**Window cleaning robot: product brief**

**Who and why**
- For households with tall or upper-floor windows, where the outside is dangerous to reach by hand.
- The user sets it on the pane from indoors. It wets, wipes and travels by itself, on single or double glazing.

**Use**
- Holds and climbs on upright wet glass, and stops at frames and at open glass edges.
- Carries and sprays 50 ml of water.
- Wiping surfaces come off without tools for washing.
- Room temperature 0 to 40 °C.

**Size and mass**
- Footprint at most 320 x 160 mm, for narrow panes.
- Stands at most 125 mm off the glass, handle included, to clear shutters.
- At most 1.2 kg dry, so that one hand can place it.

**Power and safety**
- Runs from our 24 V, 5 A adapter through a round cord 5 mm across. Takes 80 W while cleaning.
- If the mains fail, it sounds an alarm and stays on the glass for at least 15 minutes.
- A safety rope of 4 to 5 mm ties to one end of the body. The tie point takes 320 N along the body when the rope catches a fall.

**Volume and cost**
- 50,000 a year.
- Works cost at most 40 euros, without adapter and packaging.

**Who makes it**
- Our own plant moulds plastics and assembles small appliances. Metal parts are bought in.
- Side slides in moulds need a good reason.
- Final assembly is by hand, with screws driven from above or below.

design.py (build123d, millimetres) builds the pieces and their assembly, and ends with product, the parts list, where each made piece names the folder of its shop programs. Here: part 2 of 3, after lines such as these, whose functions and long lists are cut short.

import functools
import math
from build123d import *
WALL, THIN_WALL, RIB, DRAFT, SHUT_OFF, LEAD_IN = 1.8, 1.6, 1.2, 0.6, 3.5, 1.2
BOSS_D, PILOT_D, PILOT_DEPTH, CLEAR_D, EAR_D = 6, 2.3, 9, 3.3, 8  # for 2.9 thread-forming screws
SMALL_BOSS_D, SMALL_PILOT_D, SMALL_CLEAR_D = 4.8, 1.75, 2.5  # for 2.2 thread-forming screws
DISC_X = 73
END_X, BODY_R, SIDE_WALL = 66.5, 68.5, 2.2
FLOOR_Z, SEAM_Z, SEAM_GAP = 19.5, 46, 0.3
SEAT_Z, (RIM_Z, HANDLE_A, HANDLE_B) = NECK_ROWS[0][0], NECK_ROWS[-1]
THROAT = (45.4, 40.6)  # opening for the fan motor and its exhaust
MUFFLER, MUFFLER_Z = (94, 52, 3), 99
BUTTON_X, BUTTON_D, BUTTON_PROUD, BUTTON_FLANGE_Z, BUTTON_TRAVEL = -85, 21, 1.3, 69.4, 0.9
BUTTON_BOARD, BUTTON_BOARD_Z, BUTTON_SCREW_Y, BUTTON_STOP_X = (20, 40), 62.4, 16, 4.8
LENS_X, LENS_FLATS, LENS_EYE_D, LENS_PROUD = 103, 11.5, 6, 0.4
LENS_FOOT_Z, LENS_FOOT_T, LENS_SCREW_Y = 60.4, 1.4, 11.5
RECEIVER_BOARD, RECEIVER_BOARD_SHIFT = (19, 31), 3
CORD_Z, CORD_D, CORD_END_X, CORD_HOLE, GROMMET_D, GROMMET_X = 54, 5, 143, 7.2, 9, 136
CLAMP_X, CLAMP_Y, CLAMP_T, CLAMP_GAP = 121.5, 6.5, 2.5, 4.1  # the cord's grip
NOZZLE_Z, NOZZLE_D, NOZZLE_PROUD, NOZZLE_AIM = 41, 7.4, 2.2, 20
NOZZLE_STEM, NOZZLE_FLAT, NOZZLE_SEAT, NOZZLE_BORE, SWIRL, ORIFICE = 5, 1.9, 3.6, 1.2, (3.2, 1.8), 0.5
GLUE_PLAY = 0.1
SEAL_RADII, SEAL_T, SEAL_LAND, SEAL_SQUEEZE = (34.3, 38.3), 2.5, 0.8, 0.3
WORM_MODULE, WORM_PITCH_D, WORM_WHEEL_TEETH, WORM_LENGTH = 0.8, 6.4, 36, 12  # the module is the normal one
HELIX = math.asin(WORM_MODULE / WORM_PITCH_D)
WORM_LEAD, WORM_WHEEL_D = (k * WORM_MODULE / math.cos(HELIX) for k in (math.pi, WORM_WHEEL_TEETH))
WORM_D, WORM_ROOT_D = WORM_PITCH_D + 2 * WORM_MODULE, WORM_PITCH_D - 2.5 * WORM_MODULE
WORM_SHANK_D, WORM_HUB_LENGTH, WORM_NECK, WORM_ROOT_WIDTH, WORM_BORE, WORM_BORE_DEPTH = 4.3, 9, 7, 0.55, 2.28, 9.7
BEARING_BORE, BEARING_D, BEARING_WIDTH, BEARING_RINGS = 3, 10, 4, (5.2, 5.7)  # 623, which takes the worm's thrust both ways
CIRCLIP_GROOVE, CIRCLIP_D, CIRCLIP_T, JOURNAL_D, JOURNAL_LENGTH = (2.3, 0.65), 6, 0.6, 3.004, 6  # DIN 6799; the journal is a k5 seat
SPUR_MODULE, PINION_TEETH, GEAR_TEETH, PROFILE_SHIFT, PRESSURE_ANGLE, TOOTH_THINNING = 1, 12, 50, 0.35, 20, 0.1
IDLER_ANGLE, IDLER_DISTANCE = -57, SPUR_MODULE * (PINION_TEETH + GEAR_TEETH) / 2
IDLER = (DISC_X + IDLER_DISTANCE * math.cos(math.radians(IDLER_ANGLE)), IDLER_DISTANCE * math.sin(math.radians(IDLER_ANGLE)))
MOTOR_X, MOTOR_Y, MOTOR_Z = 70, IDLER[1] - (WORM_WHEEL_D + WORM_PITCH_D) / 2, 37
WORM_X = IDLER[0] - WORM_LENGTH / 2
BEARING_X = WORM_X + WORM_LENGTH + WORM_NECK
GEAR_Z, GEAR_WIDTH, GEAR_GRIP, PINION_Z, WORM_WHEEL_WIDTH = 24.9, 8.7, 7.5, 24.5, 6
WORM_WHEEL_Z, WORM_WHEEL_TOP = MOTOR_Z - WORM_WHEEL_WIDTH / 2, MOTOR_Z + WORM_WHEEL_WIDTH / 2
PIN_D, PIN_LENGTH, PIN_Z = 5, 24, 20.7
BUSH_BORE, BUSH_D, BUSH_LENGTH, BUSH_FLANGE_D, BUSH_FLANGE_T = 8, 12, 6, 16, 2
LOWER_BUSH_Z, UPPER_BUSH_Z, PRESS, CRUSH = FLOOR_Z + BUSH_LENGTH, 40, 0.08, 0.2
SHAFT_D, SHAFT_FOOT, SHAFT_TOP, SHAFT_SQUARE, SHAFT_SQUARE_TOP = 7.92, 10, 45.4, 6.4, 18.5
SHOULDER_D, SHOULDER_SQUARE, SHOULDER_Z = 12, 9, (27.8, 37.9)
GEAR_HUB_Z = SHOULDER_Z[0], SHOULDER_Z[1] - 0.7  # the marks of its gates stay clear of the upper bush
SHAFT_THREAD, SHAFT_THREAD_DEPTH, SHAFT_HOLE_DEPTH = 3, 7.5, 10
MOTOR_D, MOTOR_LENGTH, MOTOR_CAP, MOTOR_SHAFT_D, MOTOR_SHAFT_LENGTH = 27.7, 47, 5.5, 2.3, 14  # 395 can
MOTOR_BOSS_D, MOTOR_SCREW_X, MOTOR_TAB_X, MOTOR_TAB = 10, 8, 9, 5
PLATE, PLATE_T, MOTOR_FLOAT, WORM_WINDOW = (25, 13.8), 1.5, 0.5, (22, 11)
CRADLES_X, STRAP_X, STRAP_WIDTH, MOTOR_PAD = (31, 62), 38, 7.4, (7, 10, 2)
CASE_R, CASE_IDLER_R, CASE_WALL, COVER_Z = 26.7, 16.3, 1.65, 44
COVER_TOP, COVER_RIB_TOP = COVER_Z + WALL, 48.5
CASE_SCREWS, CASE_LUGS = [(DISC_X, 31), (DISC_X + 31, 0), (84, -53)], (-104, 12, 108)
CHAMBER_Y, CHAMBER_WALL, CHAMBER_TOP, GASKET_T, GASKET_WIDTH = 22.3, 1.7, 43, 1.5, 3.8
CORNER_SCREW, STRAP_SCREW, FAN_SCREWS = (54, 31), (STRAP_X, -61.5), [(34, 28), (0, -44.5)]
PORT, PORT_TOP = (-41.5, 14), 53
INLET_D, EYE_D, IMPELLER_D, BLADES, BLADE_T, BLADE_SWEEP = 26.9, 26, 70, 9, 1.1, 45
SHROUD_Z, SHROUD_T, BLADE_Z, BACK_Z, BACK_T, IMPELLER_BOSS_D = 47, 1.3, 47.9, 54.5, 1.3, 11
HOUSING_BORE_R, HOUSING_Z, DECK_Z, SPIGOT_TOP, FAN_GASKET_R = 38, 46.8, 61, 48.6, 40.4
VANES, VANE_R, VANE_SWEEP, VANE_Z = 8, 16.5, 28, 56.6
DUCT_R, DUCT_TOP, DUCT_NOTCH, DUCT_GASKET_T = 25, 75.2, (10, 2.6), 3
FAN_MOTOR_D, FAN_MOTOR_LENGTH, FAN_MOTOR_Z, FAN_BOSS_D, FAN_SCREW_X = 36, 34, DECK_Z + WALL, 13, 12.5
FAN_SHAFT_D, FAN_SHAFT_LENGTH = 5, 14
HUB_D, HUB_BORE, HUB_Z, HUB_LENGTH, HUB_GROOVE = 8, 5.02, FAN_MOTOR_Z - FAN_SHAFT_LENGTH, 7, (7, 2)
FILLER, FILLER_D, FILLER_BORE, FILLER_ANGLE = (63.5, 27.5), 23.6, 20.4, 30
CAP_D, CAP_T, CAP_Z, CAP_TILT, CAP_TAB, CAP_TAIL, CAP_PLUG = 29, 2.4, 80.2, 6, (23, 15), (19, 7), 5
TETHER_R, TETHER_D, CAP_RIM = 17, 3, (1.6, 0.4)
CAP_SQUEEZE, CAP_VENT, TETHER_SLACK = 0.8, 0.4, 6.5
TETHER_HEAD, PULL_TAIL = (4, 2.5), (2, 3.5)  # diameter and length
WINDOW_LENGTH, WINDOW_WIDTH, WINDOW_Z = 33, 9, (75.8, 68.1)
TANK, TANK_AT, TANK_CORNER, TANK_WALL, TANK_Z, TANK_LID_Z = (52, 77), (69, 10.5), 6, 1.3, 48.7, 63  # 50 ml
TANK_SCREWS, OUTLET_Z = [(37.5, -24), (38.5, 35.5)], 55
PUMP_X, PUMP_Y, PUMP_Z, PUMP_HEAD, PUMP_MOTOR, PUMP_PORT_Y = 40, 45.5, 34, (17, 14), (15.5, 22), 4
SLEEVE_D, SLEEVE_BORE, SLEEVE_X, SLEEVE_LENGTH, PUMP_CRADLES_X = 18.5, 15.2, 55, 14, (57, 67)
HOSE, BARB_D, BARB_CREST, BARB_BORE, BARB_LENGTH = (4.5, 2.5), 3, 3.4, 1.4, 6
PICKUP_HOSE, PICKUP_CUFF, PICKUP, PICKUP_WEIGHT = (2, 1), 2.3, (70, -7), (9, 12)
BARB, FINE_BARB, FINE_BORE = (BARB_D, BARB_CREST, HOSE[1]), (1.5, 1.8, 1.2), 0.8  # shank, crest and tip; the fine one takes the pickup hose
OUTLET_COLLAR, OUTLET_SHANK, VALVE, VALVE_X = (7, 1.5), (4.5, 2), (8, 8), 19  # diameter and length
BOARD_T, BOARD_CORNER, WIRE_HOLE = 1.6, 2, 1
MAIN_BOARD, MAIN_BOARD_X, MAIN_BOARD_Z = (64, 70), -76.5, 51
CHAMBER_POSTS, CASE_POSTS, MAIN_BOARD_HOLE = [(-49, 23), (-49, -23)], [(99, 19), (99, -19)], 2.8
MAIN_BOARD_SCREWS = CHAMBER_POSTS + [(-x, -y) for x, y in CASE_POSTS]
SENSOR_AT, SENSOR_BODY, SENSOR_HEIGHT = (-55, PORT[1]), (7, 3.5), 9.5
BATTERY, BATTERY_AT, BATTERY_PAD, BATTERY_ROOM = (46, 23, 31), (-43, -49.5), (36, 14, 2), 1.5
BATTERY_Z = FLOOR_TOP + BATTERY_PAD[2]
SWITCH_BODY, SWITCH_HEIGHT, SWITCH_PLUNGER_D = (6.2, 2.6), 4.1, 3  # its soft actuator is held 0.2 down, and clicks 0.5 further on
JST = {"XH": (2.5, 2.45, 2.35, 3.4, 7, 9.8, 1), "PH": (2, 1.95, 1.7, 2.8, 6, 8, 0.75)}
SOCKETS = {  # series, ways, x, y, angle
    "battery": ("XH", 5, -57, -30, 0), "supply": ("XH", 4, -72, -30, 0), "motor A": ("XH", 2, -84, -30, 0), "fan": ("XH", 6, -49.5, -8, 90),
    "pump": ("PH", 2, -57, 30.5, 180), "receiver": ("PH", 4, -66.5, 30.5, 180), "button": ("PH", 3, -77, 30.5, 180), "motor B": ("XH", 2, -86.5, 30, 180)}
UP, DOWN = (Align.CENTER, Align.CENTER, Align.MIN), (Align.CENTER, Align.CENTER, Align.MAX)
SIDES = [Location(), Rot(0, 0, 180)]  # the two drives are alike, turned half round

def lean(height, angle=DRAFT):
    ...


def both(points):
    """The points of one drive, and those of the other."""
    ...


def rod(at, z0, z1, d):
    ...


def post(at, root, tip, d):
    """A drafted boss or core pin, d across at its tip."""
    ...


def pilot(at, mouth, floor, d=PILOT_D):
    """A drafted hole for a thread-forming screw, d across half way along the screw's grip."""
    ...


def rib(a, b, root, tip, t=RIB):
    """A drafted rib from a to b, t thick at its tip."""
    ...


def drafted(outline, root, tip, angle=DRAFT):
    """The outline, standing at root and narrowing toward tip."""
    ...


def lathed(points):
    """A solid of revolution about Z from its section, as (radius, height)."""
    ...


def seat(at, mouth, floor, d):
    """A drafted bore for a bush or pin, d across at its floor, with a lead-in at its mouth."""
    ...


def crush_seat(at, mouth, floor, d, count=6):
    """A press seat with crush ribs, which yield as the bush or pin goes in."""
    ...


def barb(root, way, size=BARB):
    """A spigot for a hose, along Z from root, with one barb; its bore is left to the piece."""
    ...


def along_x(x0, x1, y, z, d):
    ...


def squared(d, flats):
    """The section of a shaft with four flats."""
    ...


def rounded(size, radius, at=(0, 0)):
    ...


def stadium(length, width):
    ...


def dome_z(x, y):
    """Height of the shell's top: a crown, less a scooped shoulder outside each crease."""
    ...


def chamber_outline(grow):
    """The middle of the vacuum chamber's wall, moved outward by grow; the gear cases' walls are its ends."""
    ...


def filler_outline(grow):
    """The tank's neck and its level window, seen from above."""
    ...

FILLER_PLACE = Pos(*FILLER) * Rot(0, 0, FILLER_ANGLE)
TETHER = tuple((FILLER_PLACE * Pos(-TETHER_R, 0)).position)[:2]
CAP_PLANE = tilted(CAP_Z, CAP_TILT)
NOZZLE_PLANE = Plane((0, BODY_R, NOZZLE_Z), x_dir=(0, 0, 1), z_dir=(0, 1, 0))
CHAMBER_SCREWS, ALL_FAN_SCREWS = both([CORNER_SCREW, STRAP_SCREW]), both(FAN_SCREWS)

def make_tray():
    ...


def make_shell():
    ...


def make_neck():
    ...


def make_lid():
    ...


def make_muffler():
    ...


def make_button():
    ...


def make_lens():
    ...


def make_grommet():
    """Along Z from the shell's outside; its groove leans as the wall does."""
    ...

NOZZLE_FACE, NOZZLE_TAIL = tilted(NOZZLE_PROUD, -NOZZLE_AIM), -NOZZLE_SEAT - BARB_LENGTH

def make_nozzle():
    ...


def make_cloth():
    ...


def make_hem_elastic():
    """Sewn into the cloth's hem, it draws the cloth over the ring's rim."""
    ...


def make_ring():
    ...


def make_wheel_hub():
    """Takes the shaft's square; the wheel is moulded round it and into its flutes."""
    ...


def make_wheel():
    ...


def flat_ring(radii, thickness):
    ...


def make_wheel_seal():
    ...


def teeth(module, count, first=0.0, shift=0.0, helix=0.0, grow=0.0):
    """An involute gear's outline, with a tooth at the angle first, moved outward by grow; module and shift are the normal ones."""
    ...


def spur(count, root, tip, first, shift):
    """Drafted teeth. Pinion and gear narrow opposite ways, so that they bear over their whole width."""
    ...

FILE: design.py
def make_output_gear():
    rim_r, (hub_z, hub_top) = SPUR_MODULE * (GEAR_TEETH / 2 - 1.25 - PROFILE_SHIFT) - 2, GEAR_HUB_Z
    web_top, top, hub_d = hub_z + THIN_WALL, GEAR_Z + GEAR_WIDTH, SHOULDER_D + 3.5
    with BuildPart() as gear:
        add(spur(GEAR_TEETH, GEAR_Z, top, IDLER_ANGLE + 180 / GEAR_TEETH, -PROFILE_SHIFT))
        add([post((0, 0), GEAR_Z, hub_z, 2 * rim_r), post((0, 0), top, web_top, 2 * rim_r)], mode=Mode.SUBTRACT)
        add(post((0, 0), web_top, hub_top, hub_d))
        with PolarLocations(0, 4, 45):
            add(rib((hub_d / 2 - 1, 0), (rim_r + 0.5, 0), web_top, top - 0.5))
        extrude(Pos(0, 0, hub_z) * squared(SHOULDER_D - PRESS, SHOULDER_SQUARE - PRESS), hub_top - hub_z, mode=Mode.SUBTRACT)
        add(drafted(squared(SHOULDER_D + 0.4, SHOULDER_SQUARE + 0.4), hub_z, hub_top - GEAR_GRIP, 3), mode=Mode.SUBTRACT)  # leads the shaft in
    return gear.part


def compound_blank():
    """As moulded, with its pinion, before the wheel's teeth are hobbed."""
    rim_r, web_top = WORM_WHEEL_D / 2 - 1.25 * WORM_MODULE - 2, WORM_WHEEL_Z + WALL
    with BuildPart() as blank:
        add(spur(PINION_TEETH, WORM_WHEEL_Z, PINION_Z, IDLER_ANGLE + 180, PROFILE_SHIFT))
        add(rod((0, 0), WORM_WHEEL_Z, WORM_WHEEL_TOP, WORM_WHEEL_D + 2 * WORM_MODULE))
        add(post((0, 0), WORM_WHEEL_TOP, web_top, 2 * rim_r), mode=Mode.SUBTRACT)
        add(post((0, 0), web_top, WORM_WHEEL_TOP, PIN_D + 2 * WALL))
        add([post((0, 0), end, (PINION_Z + WORM_WHEEL_TOP) / 2, PIN_D + 0.1) for end in (PINION_Z, WORM_WHEEL_TOP)], mode=Mode.SUBTRACT)
    return blank.part


def make_compound_gear():
    """The wheel's teeth have the worm's lead angle, right-handed."""
    twist = math.degrees(2 * WORM_WHEEL_WIDTH * math.tan(HELIX) / WORM_WHEEL_D)
    outline = Pos(0, 0, WORM_WHEEL_Z) * teeth(WORM_MODULE, WORM_WHEEL_TEETH, -twist / 2, helix=HELIX)
    core_d = WORM_WHEEL_D - 2.5 * WORM_MODULE - 2
    with BuildPart() as gear:
        add(compound_blank())
        add(rod((0, 0), PINION_Z, WORM_WHEEL_TOP, core_d + 1), mode=Mode.INTERSECT)
        add(Solid.extrude_linear_with_rotation(outline, (0, 0, WORM_WHEEL_Z), (0, 0, WORM_WHEEL_WIDTH), twist) - rod((0, 0), PINION_Z, COVER_Z, core_d))
    return gear.part


def make_worm():
    """Right-handed, one start; at half its length a gap faces +X. Its far end is held in the bearing between a shoulder and a circlip."""
    r, root, shank, over = WORM_D / 2, WORM_ROOT_D / 2, WORM_SHANK_D / 2, 0.3
    bore, journal, floor, shoulder = WORM_BORE / 2, JOURNAL_D / 2, WORM_BORE_DEPTH - WORM_HUB_LENGTH, WORM_LENGTH + WORM_NECK
    (groove_d, groove_width), groove, end = CIRCLIP_GROOVE, shoulder + BEARING_WIDTH, shoulder + JOURNAL_LENGTH
    mouth = WORM_ROOT_WIDTH / 2 + lean(r + over - root, PRESSURE_ANGLE)
    gap = Face(Wire.make_polygon([(root, 0, -WORM_ROOT_WIDTH / 2), (r + over, 0, -mouth), (r + over, 0, mouth), (root, 0, WORM_ROOT_WIDTH / 2)]))
    turn = Solid.sweep(gap, Wire([Edge.make_helix(WORM_LEAD, WORM_LEAD, WORM_PITCH_D / 2)]), is_frenet=True)
    with BuildPart() as worm:
        add(lathed([(0, floor + bore), (bore, floor), (bore, 0.3 - WORM_HUB_LENGTH), (bore + 0.3, -WORM_HUB_LENGTH), (shank, -WORM_HUB_LENGTH), (shank, 0),
                    (r - 1, 0), (r, 1), (r, WORM_LENGTH), (shank, WORM_LENGTH), (shank, shoulder), (journal, shoulder), (journal, groove), (groove_d / 2, groove),
                    (groove_d / 2, groove + groove_width), (journal, groove + groove_width), (journal, end - 0.3), (journal - 0.3, end), (0, end)]))
        for k in range(-3, 3):
            add(turn.moved(Pos(0, 0, WORM_LENGTH / 2 + k * WORM_LEAD)), mode=Mode.SUBTRACT)
    return worm.part


def make_output_shaft():
    r, collar, (low, high), edge = SHAFT_D / 2, SHOULDER_D / 2, SHOULDER_Z, 0.4
    with BuildPart() as shaft:
        add(lathed([(0, SHAFT_FOOT), (r - edge, SHAFT_FOOT), (r, SHAFT_FOOT + edge), (r, low), (collar - edge, low), (collar, low + edge),
                    (collar, high - edge), (collar - edge, high), (r, high), (r, SHAFT_TOP - edge), (r - edge, SHAFT_TOP), (0, SHAFT_TOP)]))
        for flats, z0, z1 in ((SHAFT_SQUARE, SHAFT_FOOT, SHAFT_SQUARE_TOP), (SHOULDER_SQUARE, low, high)):
            with Locations((0, 0, z0)), PolarLocations(flats / 2 + 2, 4):
                Box(4, 2 * SHOULDER_D, z1 - z0, align=UP, mode=Mode.SUBTRACT)
        add([rod((0, 0), SHAFT_FOOT, SHAFT_FOOT + SHAFT_THREAD_DEPTH, SHAFT_THREAD), rod((0, 0), SHAFT_FOOT, SHAFT_FOOT + SHAFT_HOLE_DEPTH, SHAFT_THREAD - 0.5)], mode=Mode.SUBTRACT)
    return shaft.part


def make_motor_plate():
    """Keeps the motor from turning and shuts the gear case's window, but leaves the motor free along its axis."""
    with BuildPart() as plate:
        with BuildSketch():
            RectangleRounded(*PLATE, 1)
            Circle(MOTOR_BOSS_D / 2 + 0.05, mode=Mode.SUBTRACT)
            with GridLocations(2 * MOTOR_SCREW_X, 1, 2, 1):
                Circle(1.4, mode=Mode.SUBTRACT)
        extrude(amount=PLATE_T)
    return plate.part


def make_motor_pad():
    """Presses the motor into its cradles."""
    with BuildPart() as pad:
        extrude(rounded(MOTOR_PAD, 1), MOTOR_PAD[2])
    return pad.part


def ears(pairs):
    """An ear round each screw, with a web to the second point."""
    with BuildSketch() as outline:
        for at, root in pairs:
            SlotArc(Edge.make_line(at, root), EAR_D)
    return outline.sketch


def make_gear_cover():
    """Three lugs centre it in its own gear case, so that the two bushes of a shaft line up; the gear pin clocks it."""
    disc, bush_top, pin_top, pin_boss_z = (DISC_X, 0), UPPER_BUSH_Z + BUSH_LENGTH + 0.2, PIN_Z + PIN_LENGTH + 0.3, WORM_WHEEL_TOP + 0.3
    bay = MOTOR_X + MOTOR_FLOAT, BEARING_X + BEARING_WIDTH + THIN_WALL
    lug_r, lug_z, x = CASE_R + lean(COVER_Z - FLOOR_Z - 0.5) - 0.05, COVER_Z - 2.5, BEARING_X + BEARING_WIDTH / 2
    with BuildPart() as lug:
        add(lathed([(lug_r - 1.4, COVER_Z), (lug_r, COVER_Z), (lug_r - 0.02, lug_z + 1), (lug_r - 0.4, lug_z), (lug_r - 1.4, lug_z)]))
        add(rib((0, 0), (2 * lug_r, 0), COVER_Z, lug_z, 6), mode=Mode.INTERSECT)
    with BuildPart() as cover:
        with BuildSketch(Plane.XY.offset(COVER_Z)):
            with Locations(disc):
                Circle(CASE_R + CASE_WALL + 0.2)
            with Locations(IDLER):
                Circle(CASE_IDLER_R + CASE_WALL + 0.2)
            with Locations((bay[0], IDLER[1])):
                Rectangle(bay[1] - bay[0], BODY_R, align=(Align.MIN, Align.MAX))
            add(ears([(at, disc) for at in CASE_SCREWS[:2] + CASE_POSTS]))
            SlotCenterToCenter(2 * END_X, 2 * (BODY_R - SIDE_WALL - 0.6), mode=Mode.INTERSECT)
            add(chamber_outline(GASKET_WIDTH / 2 + 0.6), mode=Mode.SUBTRACT)
            with Locations(*CASE_SCREWS):
                Circle(CLEAR_D / 2, mode=Mode.SUBTRACT)
        extrude(amount=WALL)
        with Locations(disc):
            for angle in CASE_LUGS:
                add(lug.part, rotation=(0, 0, angle))
            with PolarLocations(0, 6):  # the tank lies on these ribs
                add(rib((BUSH_FLANGE_D / 2 - 1, 0), (CASE_R - 2.5, 0), COVER_TOP, COVER_RIB_TOP))
        add([post(disc, COVER_Z, UPPER_BUSH_Z, BUSH_FLANGE_D), post(disc, COVER_TOP, COVER_RIB_TOP - 0.2, BUSH_FLANGE_D)])
        add([post(IDLER, COVER_Z, pin_boss_z, PIN_D + 2 * THIN_WALL), post(IDLER, COVER_TOP, pin_top + THIN_WALL, PIN_D + 2 * THIN_WALL)])
        add(rib((x, MOTOR_Y - 3), (x, MOTOR_Y + 3), COVER_Z, MOTOR_Z + 3.5, 1.5) - along_x(x - 2, x + 2, MOTOR_Y, MOTOR_Z, BEARING_D))  # holds the worm's bearing down
        add([post(at, COVER_TOP, MAIN_BOARD_Z, SMALL_BOSS_D) for at in CASE_POSTS])
        add([crush_seat(disc, UPPER_BUSH_Z, bush_top, BUSH_D), seat(IDLER, pin_boss_z, pin_top, PIN_D + 0.1)], mode=Mode.SUBTRACT)
        add([pilot(at, MAIN_BOARD_Z, COVER_Z + 1.2, SMALL_PILOT_D) for at in CASE_POSTS], mode=Mode.SUBTRACT)
    return cover.part


STRAP_Z = MOTOR_Z + MOTOR_D / 2 + 0.7 * MOTOR_PAD[2]


def strap(grow, length):
    """The room under the bridge over a drive motor, grown by so much; its open sides lean, where the mould's halves shut on each other."""
    top, foot, crown = MOTOR_PAD[1] + 2 + 0.8 * grow, MOTOR_D - 0.6 + 2.7 * grow, STRAP_Z + grow
    ends = (COVER_Z, length + 2 * lean(crown - COVER_Z, SHUT_OFF), foot), (crown, length, top)
    return Solid.make_loft([Wire.make_rect(*size, Plane((STRAP_X, MOTOR_Y, z))) for z, *size in ends], ruled=True)


def make_cover():
    saddle, stiffener_y = [(sum(PUMP_CRADLES_X) / 2, PUMP_Y + y) for y in (-7, 7)], CHAMBER_Y - GASKET_WIDTH / 2 - 1.2
    can = along_x(MOTOR_X - MOTOR_LENGTH - MOTOR_FLOAT, MOTOR_X, MOTOR_Y, MOTOR_Z, MOTOR_D)
    with BuildPart() as cover:
        with BuildSketch(Plane.XY.offset(COVER_Z)):
            add(chamber_outline(GASKET_WIDTH / 2 + 0.2))
            Circle(FAN_GASKET_R + 0.2)
            add(ears([((x, y), (x, 0)) for x, y in both([STRAP_SCREW, *FAN_SCREWS])]))
            add(ears([((x, y), (0.85 * x, 0.6 * y)) for x, y in both([CORNER_SCREW]) + TANK_SCREWS + CHAMBER_POSTS]))
            add(ears([(TANK_SCREWS[1], CORNER_SCREW), (CORNER_SCREW, saddle[0]), saddle]))
            Polygon(FAN_SCREWS[0], (FAN_SCREWS[0][0], CHAMBER_Y), (CORNER_SCREW[0] - 4, CHAMBER_Y), CORNER_SCREW, TANK_SCREWS[1], align=None)
            with Locations(*CHAMBER_SCREWS, *ALL_FAN_SCREWS):
                Circle(CLEAR_D / 2, mode=Mode.SUBTRACT)
            Circle(INLET_D / 2, mode=Mode.SUBTRACT)
        extrude(amount=WALL)
        for side in SIDES:
            add([strap(THIN_WALL, STRAP_WIDTH).moved(side), rib((-48, stiffener_y), (48, stiffener_y), COVER_Z, COVER_Z - 4).moved(side)])
            add([strap(0, STRAP_WIDTH + 2).moved(side), can.moved(side)], mode=Mode.SUBTRACT)
        r = HOUSING_BORE_R - 0.15  # the spigot centres the fan's eye in the inlet
        add(lathed([(r - RIB, COVER_TOP), (r, COVER_TOP), (r - 0.02, SPIGOT_TOP - 0.8), (r - 0.3, SPIGOT_TOP), (r - RIB + 0.03, SPIGOT_TOP)]))
        add(post(PORT, COVER_TOP, PORT_TOP, BARB_D))
        add([post(at, COVER_TOP, MAIN_BOARD_Z, SMALL_BOSS_D) for at in CHAMBER_POSTS] + [post(at, COVER_TOP, TANK_LID_Z, BOSS_D) for at in TANK_SCREWS])
        add(rib(*saddle, COVER_Z, PUMP_Z + 5, 1.5) - along_x(0, 100, PUMP_Y, PUMP_Z, SLEEVE_D - 0.5))  # holds the pump down
        pilots = [pilot(at, MAIN_BOARD_Z, COVER_Z + 1.2, SMALL_PILOT_D) for at in CHAMBER_POSTS] + [pilot(at, TANK_LID_Z, COVER_Z + 1.5) for at in TANK_SCREWS]
        add([*pilots, post(PORT, COVER_Z, PORT_TOP, BARB_BORE - 0.2)], mode=Mode.SUBTRACT)
    return cover.part


def make_chamber_gasket():
    with BuildPart() as gasket:
        with BuildSketch():
            add(chamber_outline(GASKET_WIDTH / 2))
            add(chamber_outline(-GASKET_WIDTH / 2), mode=Mode.SUBTRACT)
        extrude(amount=GASKET_T)
    return gasket.part


# ---------------------------------------------------------------- the fan

def vane(grow):
    """One return vane, seen from above: it takes the swirling air at the wall, and leads it straight in."""
    with BuildSketch() as outline:
        SlotArc(Edge.make_tangent_arc((VANE_R, 0), (1, 0), Vector(HOUSING_BORE_R + 1, 0).rotate(Axis.Z, VANE_SWEEP)), BLADE_T + 2 * grow)
    return outline.sketch


def make_fan_housing():
    r, deck_top, bore = HOUSING_BORE_R + THIN_WALL, DECK_Z + WALL, DUCT_R - THIN_WALL
    with BuildPart() as vanes:
        with PolarLocations(0, VANES):
            add(drafted(vane(lean(deck_top - VANE_Z)), DECK_Z + 0.5, VANE_Z))
        add(lathed([(0, VANE_Z), (r - 1, VANE_Z), (r - 1.3, DECK_Z - 1), (r - 3, DECK_Z + 0.5), (0, DECK_Z + 0.5)]), mode=Mode.INTERSECT)
    with BuildPart() as housing:
        with BuildSketch(Plane.XZ) as section:
            Polygon((0, DECK_Z), (HOUSING_BORE_R - 0.2, DECK_Z), (HOUSING_BORE_R, HOUSING_Z), (r, HOUSING_Z), (r - 0.2, deck_top), (DUCT_R, deck_top),
                    (DUCT_R - 0.15, DUCT_TOP), (bore + 0.15, DUCT_TOP), (bore, deck_top), (0, deck_top), align=None)
            for z, radius in ((DECK_Z, 3), (deck_top, 3 + THIN_WALL)):
                fillet(section.vertices().filter_by(lambda v: abs(v.Y - z) < 0.01 and v.X > DUCT_R + 1), radius)
        revolve()
        with BuildSketch(Plane.XY.offset(DECK_Z)):  # the air leaves round the motor, and cools it
            Circle(bore)
            Circle(FAN_MOTOR_D / 2 + 0.5, mode=Mode.SUBTRACT)
            with PolarLocations(0, VANES):
                add(vane(0.8), mode=Mode.SUBTRACT)
            Circle(FAN_BOSS_D / 2 + 0.05)
            with GridLocations(2 * FAN_SCREW_X, 1, 2, 1):
                Circle(1.7)
        extrude(amount=WALL, mode=Mode.SUBTRACT)
        add(vanes.part)
        add(rib((-DUCT_R - 1, 0), (-DUCT_R + 3, 0), DUCT_TOP, DUCT_TOP - DUCT_NOTCH[1], DUCT_NOTCH[0]), mode=Mode.SUBTRACT)  # the motor's lead leaves under the duct's gasket
        with BuildSketch(Plane.XY.offset(HOUSING_Z)):
            add(ears([((x, y), (0.8 * x, 0.8 * y)) for x, y in ALL_FAN_SCREWS]))
            Circle(r - 1, mode=Mode.SUBTRACT)
        extrude(amount=WALL)
        add([post(at, HOUSING_Z, COVER_TOP, BOSS_D + 0.5) for at in ALL_FAN_SCREWS])  # feet set the gasket's squeeze
        add([rod(at, COVER_TOP, HOUSING_Z + WALL, CLEAR_D) for at in ALL_FAN_SCREWS], mode=Mode.SUBTRACT)
    return housing.part


def make_fan_gasket():
    return flat_ring((HOUSING_BORE_R, FAN_GASKET_R), GASKET_T)


def make_duct_gasket():
    """Seals the fan's duct to the handle's throat, so that no damp air gets to the electrics."""
    return flat_ring((THROAT[0] / 2, DUCT_R + 0.6), DUCT_GASKET_T)


def blade(grow):
    """One backward-curved blade, seen from above; the fan turns clockwise."""
    inner, outer = EYE_D / 2 + 0.8, IMPELLER_D / 2 - 0.9
    with BuildSketch() as outline:
        SlotArc(Edge.make_three_point_arc(*[Vector(inner + f * (outer - inner), 0).rotate(Axis.Z, BLADE_SWEEP * g) for f, g in ((0, 0), (0.5, 0.58), (1, 1))]), BLADE_T + 2 * grow)
    return outline.sketch


def make_impeller_hub():
    """Knurled outside; its reamed bore centres it, and is bonded on flush with the shaft's end. The impeller is moulded round it and into its groove."""
    with BuildPart() as hub:
        Cylinder(HUB_D / 2, HUB_LENGTH, align=UP)
        Cylinder(HUB_BORE / 2, HUB_LENGTH, align=UP, mode=Mode.SUBTRACT)
        chamfer(hub.faces().sort_by(Axis.Z)[-1].inner_wires()[0].edges(), 0.3)
        add(Pos(0, 0, (HUB_LENGTH - HUB_GROOVE[1]) / 2) * flat_ring((HUB_GROOVE[0] / 2, HUB_D), HUB_GROOVE[1]), mode=Mode.SUBTRACT)
    return hub.part


def solid_impeller():
    with BuildPart() as impeller:
        add([rod((0, 0), BACK_Z, BACK_Z + BACK_T, IMPELLER_D), post((0, 0), BACK_Z, HUB_Z, IMPELLER_BOSS_D)])
        with PolarLocations(0, BLADES):
            add(drafted(blade(lean(BACK_Z - BLADE_Z)), BACK_Z, BLADE_Z))
    return impeller.part


def make_impeller():
    """Once it is on its motor, it is balanced to G 6.3 by nicks in the shroud's rim; they are left out"""
    with BuildPart() as impeller:
        add(solid_impeller())
        add([Pos(0, 0, HUB_Z) * make_impeller_hub(), rod((0, 0), HUB_Z, HUB_Z + HUB_LENGTH, HUB_GROOVE[0] - 0.5)], mode=Mode.SUBTRACT)
    return impeller.part


def make_shroud():
    top, eye = SHROUD_Z + SHROUD_T, EYE_D / 2
    with BuildPart() as shroud:
        add(lathed([(eye - RIB, COVER_Z + 0.3), (eye, COVER_Z + 0.3), (eye + 0.05, SHROUD_Z), (IMPELLER_D / 2, SHROUD_Z), (IMPELLER_D / 2, top), (eye - 0.3, top), (eye - RIB + 0.05, top - 0.9)]))
        with BuildSketch(Plane.XY.offset(BLADE_Z)):  # grooves locate the blades for ultrasonic welding; the energy directors have melted
            with PolarLocations(0, BLADES):
                add(blade(0.04))
        extrude(amount=1, mode=Mode.SUBTRACT)
    return shroud.part


# ---------------------------------------------------------------- the spray

def tank_outline(grow):
    return rounded([side + 2 * grow for side in TANK], TANK_CORNER + grow, TANK_AT)


TANK_X = TANK_AT[0] - TANK[0] / 2


def outlet_pin():
    """The hole in the tank's wall into which the outlet is glued."""
    return along_x(TANK_X - 40, TANK_X + 3, PUMP_Y - PUMP_PORT_Y, OUTLET_Z, OUTLET_SHANK[0] + GLUE_PLAY)


def make_tank():
    with BuildPart() as tank:
        add(drafted(tank_outline(0), TANK_LID_Z, TANK_Z))
        fillet(tank.faces().sort_by(Axis.Z)[0].edges(), 2)
        add(drafted(tank_outline(-TANK_WALL), TANK_LID_Z, TANK_Z + TANK_WALL), mode=Mode.SUBTRACT)
        add(outlet_pin(), mode=Mode.SUBTRACT)
    return tank.part


def window(inset):
    """The level window, which slopes down from the neck to lie flush in the shell."""
    fall = (WINDOW_Z[0] - WINDOW_Z[1]) / (WINDOW_LENGTH - FILLER_D / 2)
    with BuildPart() as wedge:
        add(drafted(Pos(WINDOW_LENGTH / 2, 0) * stadium(WINDOW_LENGTH - 2 * inset, WINDOW_WIDTH - 2 * inset), TANK_LID_Z - inset, CAP_Z + 2))
        split(bisect_by=Plane((WINDOW_LENGTH, 0, WINDOW_Z[1] - inset), z_dir=(fall, 0, 1)), keep=Keep.BOTTOM)
        split(bisect_by=Plane.XY.offset(WINDOW_Z[0] + 1 - inset), keep=Keep.BOTTOM)
    return wedge.part


def make_tank_lid():
    with BuildPart() as neck:
        add(post((0, 0), TANK_LID_Z, CAP_Z + 3, FILLER_D - 0.4))
        split(bisect_by=CAP_PLANE, keep=Keep.BOTTOM)
        add(window(0))
    with BuildPart() as lid:
        with BuildSketch(Plane.XY.offset(TANK_LID_Z)):
            add(tank_outline(0))
            for x, y in TANK_SCREWS:
                SlotArc(Edge.make_line((x, y), (x + math.copysign(8, TANK_AT[0] - x), y)), 7.5)
            with Locations(*TANK_SCREWS):
                Circle(CLEAR_D / 2, mode=Mode.SUBTRACT)
        extrude(amount=TANK_WALL)
        with BuildSketch(Plane.XY.offset(TANK_LID_Z)):  # the tongue locates it for ultrasonic welding; the energy director has melted
            add(tank_outline(-TANK_WALL - 0.1))
            add(tank_outline(-TANK_WALL - 1.2), mode=Mode.SUBTRACT)
        extrude(amount=-1.5)
        add(FILLER_PLACE * neck.part)
        add([post(FILLER, TANK_LID_Z, CAP_Z + 3, FILLER_BORE - 0.1), FILLER_PLACE * window(TANK_WALL).split(Plane.XY.offset(TANK_LID_Z))], mode=Mode.SUBTRACT)
    return lid.part


def make_filler_gasket():
    with BuildPart() as gasket:
        with BuildSketch():
            add(filler_outline(0.4 + RIB + 0.4))
            add(filler_outline(0), mode=Mode.SUBTRACT)
        extrude(amount=GASKET_T)
    return gasket.part


def make_cap():
    barb_z, (rim_width, rim_height) = dome_z(*TETHER) - WALL - TETHER_SLACK, CAP_RIM
    (head_d, head_length), (tail_d, tail_length) = TETHER_HEAD, PULL_TAIL
    with BuildPart() as cap:
        add(rod((0, 0), CAP_Z - CAP_PLUG, CAP_Z + 2, FILLER_BORE + CAP_SQUEEZE))
        chamfer(cap.faces().sort_by(Axis.Z)[0].edges(), 0.8)
        add(rod((0, 0), CAP_Z - CAP_PLUG, CAP_Z + 2, FILLER_BORE - 3.2), mode=Mode.SUBTRACT)
        add(rod((-TETHER_R, 0), barb_z, CAP_Z + 3, TETHER_D - 0.2))
        split(bisect_by=CAP_PLANE.offset(0.5), keep=Keep.BOTTOM)
        with BuildSketch(CAP_PLANE):
            with Locations((CAP_TAB[0] / 2, 0)):
                RectangleRounded(*CAP_TAB, 4.5)
            with Locations((-CAP_TAIL[0] / 2, 0)):
                RectangleRounded(*CAP_TAIL, 2)
            Circle(CAP_D / 2)
        extrude(amount=CAP_T - 0.8)
        with BuildSketch(CAP_PLANE.offset(CAP_T - 0.8)):  # a rim round the tab, for the thumb
            with Locations((CAP_TAB[0] / 2, 0)):
                RectangleRounded(*CAP_TAB, 4.5)
                RectangleRounded(*[side - 2 * rim_width for side in CAP_TAB], 4.5 - rim_width, mode=Mode.SUBTRACT)
        extrude(amount=rim_height)
        with BuildSketch(CAP_PLANE.offset(CAP_T - 0.8)):
            Circle(CAP_D / 2 - 0.3)
        extrude(amount=0.8, taper=40)
        with Locations(CAP_PLANE.offset(CAP_T)):
            Cone(0.6, 1.5, 1.2, align=DOWN, mode=Mode.SUBTRACT)
        add(rod((0, 0), CAP_Z - 1, CAP_Z + CAP_T, CAP_VENT), mode=Mode.SUBTRACT)
        with Locations((-TETHER_R, 0, barb_z)):
            Cone(tail_d / 2, head_d / 2, head_length, align=DOWN)  # the tether slides up until the plug is out, and then hangs by this head
            Cylinder(tail_d / 2, head_length + tail_length, align=DOWN)  # the head is pulled through the shell by this tail
    return cap.part


def make_pump_sleeve():
    return flat_ring((SLEEVE_BORE / 2, SLEEVE_D / 2), SLEEVE_LENGTH)


# ---------------------------------------------------------------- the boards

def socket_pins(name):
    series, ways, x, y, angle = SOCKETS[name]
    return [Vector(x, y) + Vector((k - (ways - 1) / 2) * JST[series][0], 0).rotate(Axis.Z, angle) for k in range(ways)]


def bare_board(size, screws, shift=0.0, holes=(), clear=SMALL_CLEAR_D):
    with BuildPart() as board:
        with BuildSketch():
            with Locations((shift, 0)):
                RectangleRounded(*size, BOARD_CORNER)
            for at, d in [*((at, clear) for at in screws), *holes]:
                with Locations(at):
                    Circle(d / 2, mode=Mode.SUBTRACT)
        extrude(amount=BOARD_T)
    return board.part


BUTTON_WIRES = [(7.5, y) for y in (12, 14.5, 17)]
RECEIVER_WIRES = [(10, y) for y in (-3.75, -1.25, 1.25, 3.75)]


def make_main_board():
    pins = [((p.X - MAIN_BOARD_X, p.Y), JST[SOCKETS[name][0]][6]) for name in SOCKETS for p in socket_pins(name)]
    return bare_board(MAIN_BOARD, [(x - MAIN_BOARD_X, y) for x, y in MAIN_BOARD_SCREWS], holes=pins, clear=MAIN_BOARD_HOLE)


def make_button_board():
    return bare_board(BUTTON_BOARD, [(0, -BUTTON_SCREW_Y), (0, BUTTON_SCREW_Y)], holes=[(at, WIRE_HOLE) for at in BUTTON_WIRES])


def make_receiver_board():
    return bare_board(RECEIVER_BOARD, [(0, -LENS_SCREW_Y), (0, LENS_SCREW_Y)], RECEIVER_BOARD_SHIFT, [(at, WIRE_HOLE) for at in RECEIVER_WIRES])


def make_battery_pad():
    with BuildPart() as pad:
        extrude(rounded(BATTERY_PAD, 2), BATTERY_PAD[2])
    return pad.part


# ---------------------------------------------------------------- bought parts

def make_screw(d, length, head_d, head_h, pointed=True):
    tip = (0.1 * d, 0.8 * d) if pointed else (0.38 * d, 0.12 * d)
    with BuildPart() as screw:
        add(lathed([(0, -length), (tip[0], -length), (d / 2, tip[1] - length), (d / 2, 0), (head_d / 2, 0), (head_d / 2, 0.5 * head_h), (0.32 * head_d, head_h), (0, head_h)]))
        with Locations((0, 0, head_h)), PolarLocations(0, 2, angular_range=180):
            Box(0.52 * head_d, 0.13 * head_d, 0.6 * head_h, align=DOWN, mode=Mode.SUBTRACT)
    return screw.part

def make_gear_pin():
    with BuildPart() as pin:
        Cylinder(PIN_D / 2, PIN_LENGTH, align=UP)
        chamfer(pin.edges().filter_by(GeomType.CIRCLE), 0.5)
    return pin.part


def make_bush():
    with BuildPart() as bush:
        Cylinder(BUSH_D / 2, BUSH_LENGTH, align=DOWN)
        Cylinder(BUSH_FLANGE_D / 2, BUSH_FLANGE_T, align=UP)
        Cylinder(BUSH_BORE / 2, 3 * BUSH_LENGTH, mode=Mode.SUBTRACT)
        rims = bush.edges().filter_by(GeomType.CIRCLE).group_by(Axis.Z)
        chamfer(rims[0] + rims[-1], 0.3)
    return bush.part


def make_bearing_ring(bore, d):
    with BuildPart() as ring:
        add(flat_ring((bore / 2, d / 2), BEARING_WIDTH))
        chamfer(ring.edges().filter_by(GeomType.CIRCLE), 0.15)
    return ring.part


def make_circlip():
    with BuildPart() as clip:
        with BuildSketch():
            Circle(CIRCLIP_D / 2)
            Circle(CIRCLIP_GROOVE[0] / 2, mode=Mode.SUBTRACT)
            Rectangle(CIRCLIP_D, 0.85 * CIRCLIP_GROOVE[0], align=(Align.MIN, Align.CENTER), mode=Mode.SUBTRACT)
        extrude(amount=CIRCLIP_T)
    return clip.part


def make_drive_motor():
    with BuildPart() as motor:
        Cylinder(MOTOR_D / 2, MOTOR_LENGTH - MOTOR_CAP, align=DOWN)
        fillet(motor.faces().sort_by(Axis.Z)[-1].edges(), 0.9)
        Cylinder(MOTOR_D / 2 - 0.5, MOTOR_LENGTH, align=DOWN)
        add([rod((0, 0), 0, 2, MOTOR_BOSS_D), rod((0, 0), -MOTOR_LENGTH - 2.5, -MOTOR_LENGTH, MOTOR_BOSS_D)])
        with Locations((0, 0, -MOTOR_LENGTH)), GridLocations(2 * MOTOR_TAB_X, 1, 2, 1):
            Box(0.4, 2.8, MOTOR_TAB, align=DOWN)
        add([rod((0, 0), -MOTOR_LENGTH - 2.5, 2, MOTOR_SHAFT_D + 0.04)] + [rod((s * MOTOR_SCREW_X, 0), -3.5, 0, 2.5) for s in (-1, 1)], mode=Mode.SUBTRACT)
    return motor.part


def make_drive_motor_shaft():
    with BuildPart() as shaft:
        add(rod((0, 0), -MOTOR_LENGTH - 2, MOTOR_SHAFT_LENGTH, MOTOR_SHAFT_D))
        chamfer(shaft.edges().group_by(Axis.Z)[-1], 0.3)
    return shaft.part


def make_fan_motor():
    """Its face lies on z = 0 and its shaft points down."""
    with BuildPart() as motor:
        Cylinder(FAN_MOTOR_D / 2, FAN_MOTOR_LENGTH, align=UP)
        chamfer(motor.edges().filter_by(GeomType.CIRCLE), 0.8)
        add(rod((0, 0), -2.5, 0, FAN_BOSS_D))
        with Locations((0, 0, FAN_MOTOR_LENGTH)), PolarLocations(11, 4, 45):
            Box(3, 9, 2, align=DOWN, mode=Mode.SUBTRACT)
        add([rod((0, 0), -2.5, FAN_MOTOR_LENGTH, FAN_SHAFT_D + 0.04)] + [rod((s * FAN_SCREW_X, 0), 0, 5.5, 3) for s in (-1, 1)], mode=Mode.SUBTRACT)
    return motor.part


def make_fan_motor_shaft():
    with BuildPart() as shaft:
        add(rod((0, 0), -FAN_SHAFT_LENGTH, FAN_MOTOR_LENGTH - 1, FAN_SHAFT_D))
        chamfer(shaft.faces().sort_by(Axis.Z)[0].edges(), 0.3)
    return shaft.part


def make_pump():
    """Along Z from the face of its head; the ports point down."""
    side, head = PUMP_HEAD
    with BuildPart() as pump:
        extrude(rounded((side, side), 4), head)
        add([rod((0, 0), head, head + PUMP_MOTOR[1], PUMP_MOTOR[0])] + [Pos(s * PUMP_PORT_Y, 0) * barb(0, -1) for s in (-1, 1)])
        add([rod((s * PUMP_PORT_Y, 0), -BARB_LENGTH, 3, BARB_BORE) for s in (-1, 1)] + [rod((0, 0), 2, 4, 11)], mode=Mode.SUBTRACT)
        with Locations((0, 0, head + PUMP_MOTOR[1])), GridLocations(9, 1, 2, 1):
            Box(0.4, 2, 3, align=UP)
    return pump.part


def hose(path, size=HOSE):
    with BuildPart() as tube:
        with BuildSketch(Plane(path @ 0, z_dir=path % 0)):
            Circle(size[0] / 2)
            Circle(size[1] / 2, mode=Mode.SUBTRACT)
        sweep(path=path)
    return tube.part


def make_fitting(*steps, last_barb=BARB, last_bore=BARB_BORE):
    """Along Z from its first step, each a diameter and a length, with a barb at both ends."""
    z = 0
    with BuildPart() as fitting:
        for d, length in steps:
            add(rod((0, 0), z, z + length, d))
            z += length
        add([barb(0, -1), barb(z, 1, last_barb)])
        add([rod((0, 0), -BARB_LENGTH, z - 1, BARB_BORE), rod((0, 0), z - 1, z + BARB_LENGTH, last_bore)], mode=Mode.SUBTRACT)
    return fitting.part


OUTLET_X = TANK_X - OUTLET_COLLAR[1]


def make_pickup_hose():
    """Thin and limp, and long enough to reach each wall: the pickup's weight takes it to the water."""
    y, bend = PUMP_Y - PUMP_PORT_Y, 12
    with BuildLine() as path:
        wall = Line((TANK_X + OUTLET_SHANK[1] + 0.5, y, OUTLET_Z), (PICKUP[0] - bend, y, OUTLET_Z))
        curve = TangentArc(wall @ 1, (PICKUP[0], y - bend, OUTLET_Z), tangent=wall % 1)
        tail = Line(curve @ 1, (*PICKUP, OUTLET_Z))
    with BuildPart() as tube:
        add(hose(path.wire(), PICKUP_HOSE))
        with Locations(Plane(wall @ 0, z_dir=wall % 0), Plane(tail @ 1, z_dir=-(tail % 1))):  # its ends are stretched over the barbs
            Cylinder(PICKUP_CUFF / 2, BARB_LENGTH + 0.5, align=UP)
            Cylinder(FINE_BARB[0] / 2, BARB_LENGTH, align=UP, mode=Mode.SUBTRACT)
            Cylinder(PICKUP_HOSE[1] / 2, BARB_LENGTH + 0.5, align=UP, mode=Mode.SUBTRACT)
    return tube.part


def make_suction_hose():
    y, turn_x = PUMP_Y - PUMP_PORT_Y, PUMP_X - BARB_LENGTH - 1
    with BuildLine() as path:
        port = Line((PUMP_X - 0.5, y, PUMP_Z), (turn_x, y, PUMP_Z))
        turn = TangentArc(port @ 1, (turn_x, y, OUTLET_Z), tangent=port % 1)
        Line(turn @ 1, (OUTLET_X - 0.5, y, OUTLET_Z))
    return hose(path.wire())


def make_valve_hose():
    return hose(Wire([Edge.make_line(*[(x, PUMP_Y + PUMP_PORT_Y, PUMP_Z) for x in (PUMP_X - 0.5, VALVE_X + VALVE[1] + 0.5)])]))


def make_spray_hose():
    y = PUMP_Y + PUMP_PORT_Y
    with BuildLine() as path:
        valve = Line((VALVE_X - 0.5, y, PUMP_Z), (VALVE_X - BARB_LENGTH, y, PUMP_Z))
        nozzle = Line((0, BODY_R + NOZZLE_TAIL, NOZZLE_Z), (0, BODY_R - NOZZLE_SEAT - 0.5, NOZZLE_Z))
        Spline(valve @ 1, nozzle @ 0, tangents=(valve % 1, nozzle % 0), tangent_scalars=(1.1, 1.1))
    return hose(path.wire())


def make_pressure_hose():
    top = MAIN_BOARD_Z + BOARD_T + SENSOR_HEIGHT + 0.5
    with BuildLine() as path:
        riser = Line((*PORT, COVER_TOP + 1), (*PORT, top))
        turn = TangentArc(riser @ 1, (*SENSOR_AT, top), tangent=riser % 1)
        Line(turn @ 1, (*SENSOR_AT, top - BARB_LENGTH))
    return hose(path.wire())


def make_pickup():
    d, length = PICKUP_WEIGHT
    with BuildPart() as pickup:
        add([barb(0, -1, FINE_BARB), lathed([(0, 0), (d / 2 - 1, 0), (d / 2, 1), (d / 2, length - 1), (d / 2 - 1, length), (0, length)])])
        add([rod((0, 0), -BARB_LENGTH, 1, FINE_BORE), rod((0, 0), 1, length, BARB_BORE)], mode=Mode.SUBTRACT)
    return pickup.part


def make_swirl_insert():
    """Its face lies on z = 0; the swirl channels inside are left out"""
    d, length = SWIRL
    with BuildPart() as insert:
        Cylinder(d / 2 + 0.045, length, align=DOWN)
        chamfer(insert.edges().group_by(Axis.Z)[0], 0.2)
        add([rod((0, 0), -length, 0, ORIFICE), rod((0, 0), -length, -0.4, NOZZLE_BORE)], mode=Mode.SUBTRACT)
    return insert.part


def make_pressure_sensor():
    with BuildPart() as sensor:
        Box(SENSOR_BODY[0], SENSOR_BODY[0], SENSOR_BODY[1], align=UP)
        Cylinder(BARB_D / 2, SENSOR_HEIGHT, align=UP)
        add(rod((0, 0), 2, SENSOR_HEIGHT, 1), mode=Mode.SUBTRACT)
    return sensor.part


def make_battery():
    with BuildPart() as battery:
        Box(*BATTERY, align=UP)
        fillet(battery.edges().filter_by(Axis.X), 3)
    return battery.part


def make_switch():
    with BuildPart() as switch:
        Box(SWITCH_BODY[0], SWITCH_BODY[0], SWITCH_BODY[1], align=UP)
        with GridLocations(5.8, 4, 2, 2):
            Box(1, 0.7, 0.3, align=UP)
        add(rod((0, 0), SWITCH_BODY[1] - 1.6, SWITCH_HEIGHT, SWITCH_PLUNGER_D + 0.2), mode=Mode.SUBTRACT)
    return switch.part


def make_switch_plunger():
    with BuildPart() as plunger:
        add(rod((0, 0), SWITCH_BODY[1] - 0.5, SWITCH_HEIGHT, SWITCH_PLUNGER_D))
    return plunger.part


def make_plug(series, ways, grip=0.0):
    pitch, end, front, back, height, mated, _ = JST[series]
    length = (ways - 1) * pitch + 2 * end
    with BuildPart() as plug:
        with Locations((0, (front - back) / 2, 2)):
            Box(length - 1.6 - grip, front + back - 1.6 - grip, mated - 2, align=UP)
        with Locations((0, front - 0.8, 2)):
            Box(1, 1.6, mated - 2, align=UP)  # key
    return plug.part


def make_socket(series, ways):
    pitch, end, front, back, height, _, _ = JST[series]
    with BuildPart() as socket:
        with Locations((0, (front - back) / 2)):
            Box((ways - 1) * pitch + 2 * end, front + back, height, align=UP)
        with GridLocations(pitch, 1, ways, 1):
            Cylinder(pitch / 8, 3.2, align=DOWN)
        add(make_plug(series, ways, 0.04), mode=Mode.SUBTRACT)
    return socket.part


# ---------------------------------------------------------------- leads

BOARD_TOP = MAIN_BOARD_Z + BOARD_T
RED, BLACK, WHITE, BLUE, YELLOW = (colour + " plastic" for colour in ("red", "black", "white", "blue", "yellow"))


def lead(socket, d, wires, route, spread):
    """Wires side by side, each from its own terminal along one route and down into its way of the plug."""
    top, cables = BOARD_TOP + JST[SOCKETS[socket][0]][5], []
    for k, (way, colour, *start) in enumerate(wires):
        shift, pin = Vector(spread) * (k - (len(wires) - 1) / 2), socket_pins(socket)[way]
        points = [*start, *((tuple(Vector(at) + shift), heading) for at, heading in route), ((pin.X, pin.Y, top), (0, 0, -1))]
        cables.append({"d": d, "finish": colour, "through": [["frame", list(at), list(heading)] for at, heading in points]})
    return cables


def leads():
    back, ahead, up, down = (-1, 0, 0), (1, 0, 0), (0, 0, 1), (0, 0, -1)
    split_x, tab_x, pump_end = CLAMP_X - 4, MOTOR_X - MOTOR_LENGTH - MOTOR_TAB + 1, PUMP_X + PUMP_HEAD[1] + PUMP_MOTOR[1] + 3
    battery_end, notch_z = BATTERY_AT[0] - BATTERY[0] / 2, DUCT_TOP - DUCT_NOTCH[1] + 0.8
    cord = {"d": CORD_D, "finish": "black rubber", "through": [["frame", [x, 0, CORD_Z], list(back)] for x in (CORD_END_X, split_x)]}  # it goes on to the adapter
    return [
        cord,
        *lead("supply", 1.4, [(way, colour, ((split_x, y, CORD_Z + z), back)) for way, (colour, y, z) in enumerate(((RED, -0.8, -0.8), (RED, -0.8, 0.8), (BLACK, 0.8, -0.8), (BLACK, 0.8, 0.8)))],
              [((108, -11, 53), (-1, -2, 0)), ((101, -29, 53), (-1, -1.5, 0)), ((80, -44, 55), back), ((30, -45, 57), back), ((-12, -45, 60), back), ((-50, -38, 66), (-1, 0.3, 0.2)), ((-63, -33, 68), (-1, 0.3, 0))], (0, 1.5, 0)),
        *lead("motor A", 1.3, [(way, colour, ((tab_x, MOTOR_Y + y, MOTOR_Z + 1.4), up), ((tab_x - 2, MOTOR_Y + y * 0.4 - 2, MOTOR_Z + 13), (-0.5, 0, 1))) for way, colour, y in ((0, RED, -MOTOR_TAB_X), (1, BLACK, MOTOR_TAB_X))],
              [((2, -46, 56), back), ((-25, -45, 59), back), ((-60, -42, 62), (-1, 0.1, 0.2)), ((-78, -34, 67), (-1, 0.7, 0))], (0, 1.4, 0)),
        *lead("motor B", 1.3, [(way, colour, ((-tab_x, -MOTOR_Y + y, MOTOR_Z + 1.4), up), ((1 - tab_x, y * 0.4 + 2 - MOTOR_Y, MOTOR_Z + 13), up)) for way, colour, y in ((0, BLACK, -MOTOR_TAB_X), (1, RED, MOTOR_TAB_X))],
              [((-28, 45, 57), back), ((-60, 43, 61), (-1, 0, 0.2)), ((-80, 35, 67), (-1, -0.7, 0))], (0, 1.4, 0)),
        *lead("pump", 1, [(way, colour, ((pump_end, PUMP_Y + y, PUMP_Z), ahead)) for way, colour, y in ((0, BLACK, -4.5), (1, RED, 4.5))],
              [((87, 52, 41), (0, 0.3, 1)), ((76, 57, 51), back), ((25, 52, 55), (-1, -0.2, 0)), ((-10, 44, 60), (-1, -0.1, 0)), ((-48, 35, 66), (-1, -0.4, 0))], (0, 1.1, 0)),
        *lead("battery", 1.3, [(way, colour, ((battery_end, BATTERY_AT[1] + (2 - way) * 1.4, 44), back)) for way, colour in enumerate((RED, RED, WHITE, BLACK, BLACK))],
              [((-73, -49.5, 51), up), ((-67, -47, 59), (1, 0.4, 0.5)), ((-59, -38, 67), (0.4, 1, 0.1))], (0, -1.4, 0)),
        *lead("fan", 1.4, [(way, colour, ((-FAN_MOTOR_D / 2, (way - 2.5) * 1.5, notch_z), back)) for way, colour in enumerate((RED, RED, BLACK, BLACK, BLUE, YELLOW))],
              [((-28, 0, notch_z), back), ((-43, -6, 71), (-1, -0.3, -0.4))], (0, 1.5, 0)),
        *lead("button", 0.9, [(way, WHITE, ((BUTTON_X + x, y, BUTTON_BOARD_Z), down), ((BUTTON_X + x + 3.5, y, BUTTON_BOARD_Z - 3.5), ahead)) for way, (x, y) in enumerate(BUTTON_WIRES)],
              [((-67, 4, 62), (0, -1, 0.5)), ((-66, -14, 67), (0.2, -1, 0)), ((-59, -19, 69), (1, 0, 0)), ((-54, -10, 72), (0, 1, 0.1)), ((-63, 12, 70), (-0.4, 1, 0)),  # a loop lets the shell be lifted to unplug it
               ((-73, 26, 66), (-1, 1, -0.2))], (0, 0, 1)),
        *lead("receiver", 0.9, [(way, WHITE, ((LENS_X + x, y, LENS_FOOT_Z - BOARD_T), down)) for way, (x, y) in enumerate(RECEIVER_WIRES)],
              [((109, 12, 52), (-0.3, 1, 0)), ((106, 32, 53), (-0.2, 1, 0)), ((88, 54, 55), (-1, 0.3, 0)), ((40, 54, 58), back), ((-10, 40, 64), (-1, -0.2, 0)), ((-57, 34, 67), (-1, -0.2, 0))], (0, 0, 1)),
    ]


if __name__ == "__main__":
    tray, shell, neck, lid, muffler, cover, chamber_gasket = make_tray(), make_shell(), make_neck(), make_lid(), make_muffler(), make_cover(), make_chamber_gasket()
    button, lens, grommet, nozzle, cap, tank, tank_lid = make_button(), make_lens(), make_grommet(), make_nozzle(), make_cap(), make_tank(), make_tank_lid()
    cloth, ring, wheel, wheel_seal, bush, gear_pin = make_cloth(), make_ring(), make_wheel(), make_wheel_seal(), make_bush(), make_gear_pin()
    output_shaft, output_gear, compound_gear, worm = make_output_shaft(), make_output_gear(), make_compound_gear(), make_worm()
    drive_motor, drive_motor_shaft, motor_plate, battery_pad = make_drive_motor(), make_drive_motor_shaft(), make_motor_plate(), make_battery_pad()
    gear_cover, motor_pad, circlip, wheel_hub, hem_elastic = make_gear_cover(), make_motor_pad(), make_circlip(), make_wheel_hub(), make_hem_elastic()
    inner_ring, outer_ring = make_bearing_ring(BEARING_BORE, BEARING_RINGS[0]), make_bearing_ring(BEARING_RINGS[1], BEARING_D)
    case_screw, long_screw = make_screw(2.9, 9.5, 5.5, 2.4), make_screw(2.9, 13, 5.5, 2.4)
    board_screw, lens_screw = make_screw(2.2, 6.5, 4.2, 1.8), make_screw(2.2, 9.5, 4.2, 1.8)
    motor_screw, fan_motor_screw, wheel_screw = make_screw(2.5, 4, 5, 2.1, False), make_screw(3, 6, 5.6, 2.4, False), make_screw(3, 8, 5.6, 2.4, False)
    wheel_washer = flat_ring((1.6, 3.5), 0.5)
    sockets = {kind: make_socket(*kind) for kind in {s[:2] for s in SOCKETS.values()}}
    plugs = {kind: make_plug(*kind) for kind in sockets}

    FLIP, ALONG_X = Rot(180, 0, 0), Plane(origin=(0, 0, 0), x_dir=(0, 1, 0), z_dir=(1, 0, 0)).location
    discs = [side * Pos(DISC_X, 0) for side in SIDES]
    motors = [side * Pos(MOTOR_X, MOTOR_Y, MOTOR_Z) * ALONG_X for side in SIDES]
    on_board = {name: Pos(x, y, BOARD_TOP) * Rot(0, 0, angle) for name, (_, _, x, y, angle) in SOCKETS.items()}
    switch_at, washer_z = Pos(BUTTON_X, 0, BUTTON_BOARD_Z + BOARD_T), SHAFT_FOOT - WALL - 0.5

    assembly = Compound(children=[
        Location() * tray,  # Tray-1
        Location() * shell,  # Top shell-1
        Location() * neck,  # Handle neck-1
        Location() * lid,  # Handle lid-1
        Pos(0, 0, MUFFLER_Z) * muffler,  # Exhaust foam-1
        Location() * cover,  # Chamber cover-1
        Pos(0, 0, COVER_Z - GASKET_T) * chamber_gasket,  # Chamber gasket-1
        *[side * gear_cover for side in SIDES],  # Gear cover
        *[disc * cloth for disc in discs],  # Cloth
        *[disc * hem_elastic for disc in discs],  # Hem elastic
        *[disc * ring for disc in discs],  # Cleaning ring
        *[disc * wheel for disc in discs],  # Wheel
        *[disc * Pos(0, 0, SHAFT_FOOT) * wheel_hub for disc in discs],  # Wheel hub
        *[disc * Pos(0, 0, FLOOR_Z - SEAL_T) * wheel_seal for disc in discs],  # Wheel seal
        *[disc * Pos(0, 0, washer_z) * wheel_washer for disc in discs],  # Wheel washer
        *[disc * Pos(0, 0, washer_z) * FLIP * wheel_screw for disc in discs],  # Wheel screw
        *[disc * output_shaft for disc in discs],  # Output shaft
        *[disc * output_gear for disc in discs],  # Output gear
        *[disc * at * bush for at in (Pos(0, 0, LOWER_BUSH_Z), Pos(0, 0, UPPER_BUSH_Z) * FLIP) for disc in discs],  # Bush
        *[side * Pos(*IDLER) * compound_gear for side in SIDES],  # Compound gear
        *[side * Pos(*IDLER, PIN_Z) * gear_pin for side in SIDES],  # Gear pin
        *[at * drive_motor for at in motors],  # Drive motor
        *[at * drive_motor_shaft for at in motors],  # Drive motor shaft
        *[at * motor_plate for at in motors],  # Motor plate
        *[at * Pos(x, 0, PLATE_T) * motor_screw for at in motors for x in (-MOTOR_SCREW_X, MOTOR_SCREW_X)],  # Motor screw
        *[side * Pos(STRAP_X, MOTOR_Y, STRAP_Z - MOTOR_PAD[2]) * motor_pad for side in SIDES],  # Motor pad
        *[at * Pos(0, 0, WORM_X - MOTOR_X) * worm for at in motors],  # Worm
        *[at * Pos(0, 0, BEARING_X - MOTOR_X) * inner_ring for at in motors],  # Worm bearing inner ring
        *[at * Pos(0, 0, BEARING_X - MOTOR_X) * outer_ring for at in motors],  # Worm bearing outer ring
        *[at * Pos(0, 0, BEARING_X + BEARING_WIDTH - MOTOR_X) * circlip for at in motors],  # Circlip
        Location() * make_fan_housing(),  # Fan housing-1
        Pos(0, 0, HOUSING_Z - GASKET_T) * make_fan_gasket(),  # Fan gasket-1
        Pos(0, 0, SEAT_Z - WALL - DUCT_GASKET_T) * make_duct_gasket(),  # Duct gasket-1
        Pos(0, 0, FAN_MOTOR_Z) * make_fan_motor(),  # Fan motor-1
        Pos(0, 0, FAN_MOTOR_Z) * make_fan_motor_shaft(),  # Fan motor shaft-1
        *[Pos(x, 0, DECK_Z) * FLIP * fan_motor_screw for x in (-FAN_SCREW_X, FAN_SCREW_X)],  # Fan motor screw
        Location() * make_impeller(),  # Impeller-1
        Pos(0, 0, HUB_Z) * make_impeller_hub(),  # Impeller hub-1
        Location() * make_shroud(),  # Impeller shroud-1
        Location() * tank,  # Tank-1
        Location() * tank_lid,  # Tank lid-1
        FILLER_PLACE * Pos(0, 0, TANK_LID_Z + TANK_WALL) * make_filler_gasket(),  # Filler gasket-1
        FILLER_PLACE * cap,  # Filler cap-1
        Pos(PUMP_X, PUMP_Y, PUMP_Z) * ALONG_X * make_pump(),  # Pump-1
        Pos(SLEEVE_X, PUMP_Y, PUMP_Z) * ALONG_X * make_pump_sleeve(),  # Pump sleeve-1
        Location() * make_suction_hose(),  # Suction hose-1
        Pos(OUTLET_X, PUMP_Y - PUMP_PORT_Y, OUTLET_Z) * ALONG_X * make_fitting(OUTLET_COLLAR, OUTLET_SHANK, last_barb=FINE_BARB, last_bore=FINE_BORE),  # Tank outlet-1
        Location() * make_pickup_hose(),  # Pickup hose-1
        Pos(*PICKUP, OUTLET_Z) * Rot(90, 0, 0) * make_pickup(),  # Pickup weight-1
        Location() * make_valve_hose(),  # Valve hose-1
        Pos(VALVE_X, PUMP_Y + PUMP_PORT_Y, PUMP_Z) * ALONG_X * make_fitting(VALVE),  # Drip valve-1
        Location() * make_spray_hose(),  # Spray hose-1
        NOZZLE_PLANE.location * nozzle,  # Nozzle-1
        NOZZLE_PLANE.location * NOZZLE_FACE.location * make_swirl_insert(),  # Swirl insert-1
        Pos(MAIN_BOARD_X, 0, MAIN_BOARD_Z) * make_main_board(),  # Main board-1
        Pos(*SENSOR_AT, BOARD_TOP) * make_pressure_sensor(),  # Pressure sensor-1
        Location() * make_pressure_hose(),  # Pressure hose-1
        on_board["supply"] * sockets["XH", 4],  # Supply socket-1
        on_board["supply"] * plugs["XH", 4],  # Supply plug-1
        on_board["battery"] * sockets["XH", 5],  # Battery socket-1
        on_board["battery"] * plugs["XH", 5],  # Battery plug-1
        on_board["fan"] * sockets["XH", 6],  # Fan socket-1
        on_board["fan"] * plugs["XH", 6],  # Fan plug-1
        *[on_board[name] * sockets["XH", 2] for name in ("motor A", "motor B")],  # Motor socket
        *[on_board[name] * plugs["XH", 2] for name in ("motor A", "motor B")],  # Motor plug
        on_board["pump"] * sockets["PH", 2],  # Pump socket-1
        on_board["pump"] * plugs["PH", 2],  # Pump plug-1
        on_board["button"] * sockets["PH", 3],  # Button socket-1
        on_board["button"] * plugs["PH", 3],  # Button plug-1
        on_board["receiver"] * sockets["PH", 4],  # Receiver socket-1
        on_board["receiver"] * plugs["PH", 4],  # Receiver plug-1
        Pos(*BATTERY_AT, BATTERY_Z) * make_battery(),  # Battery-1
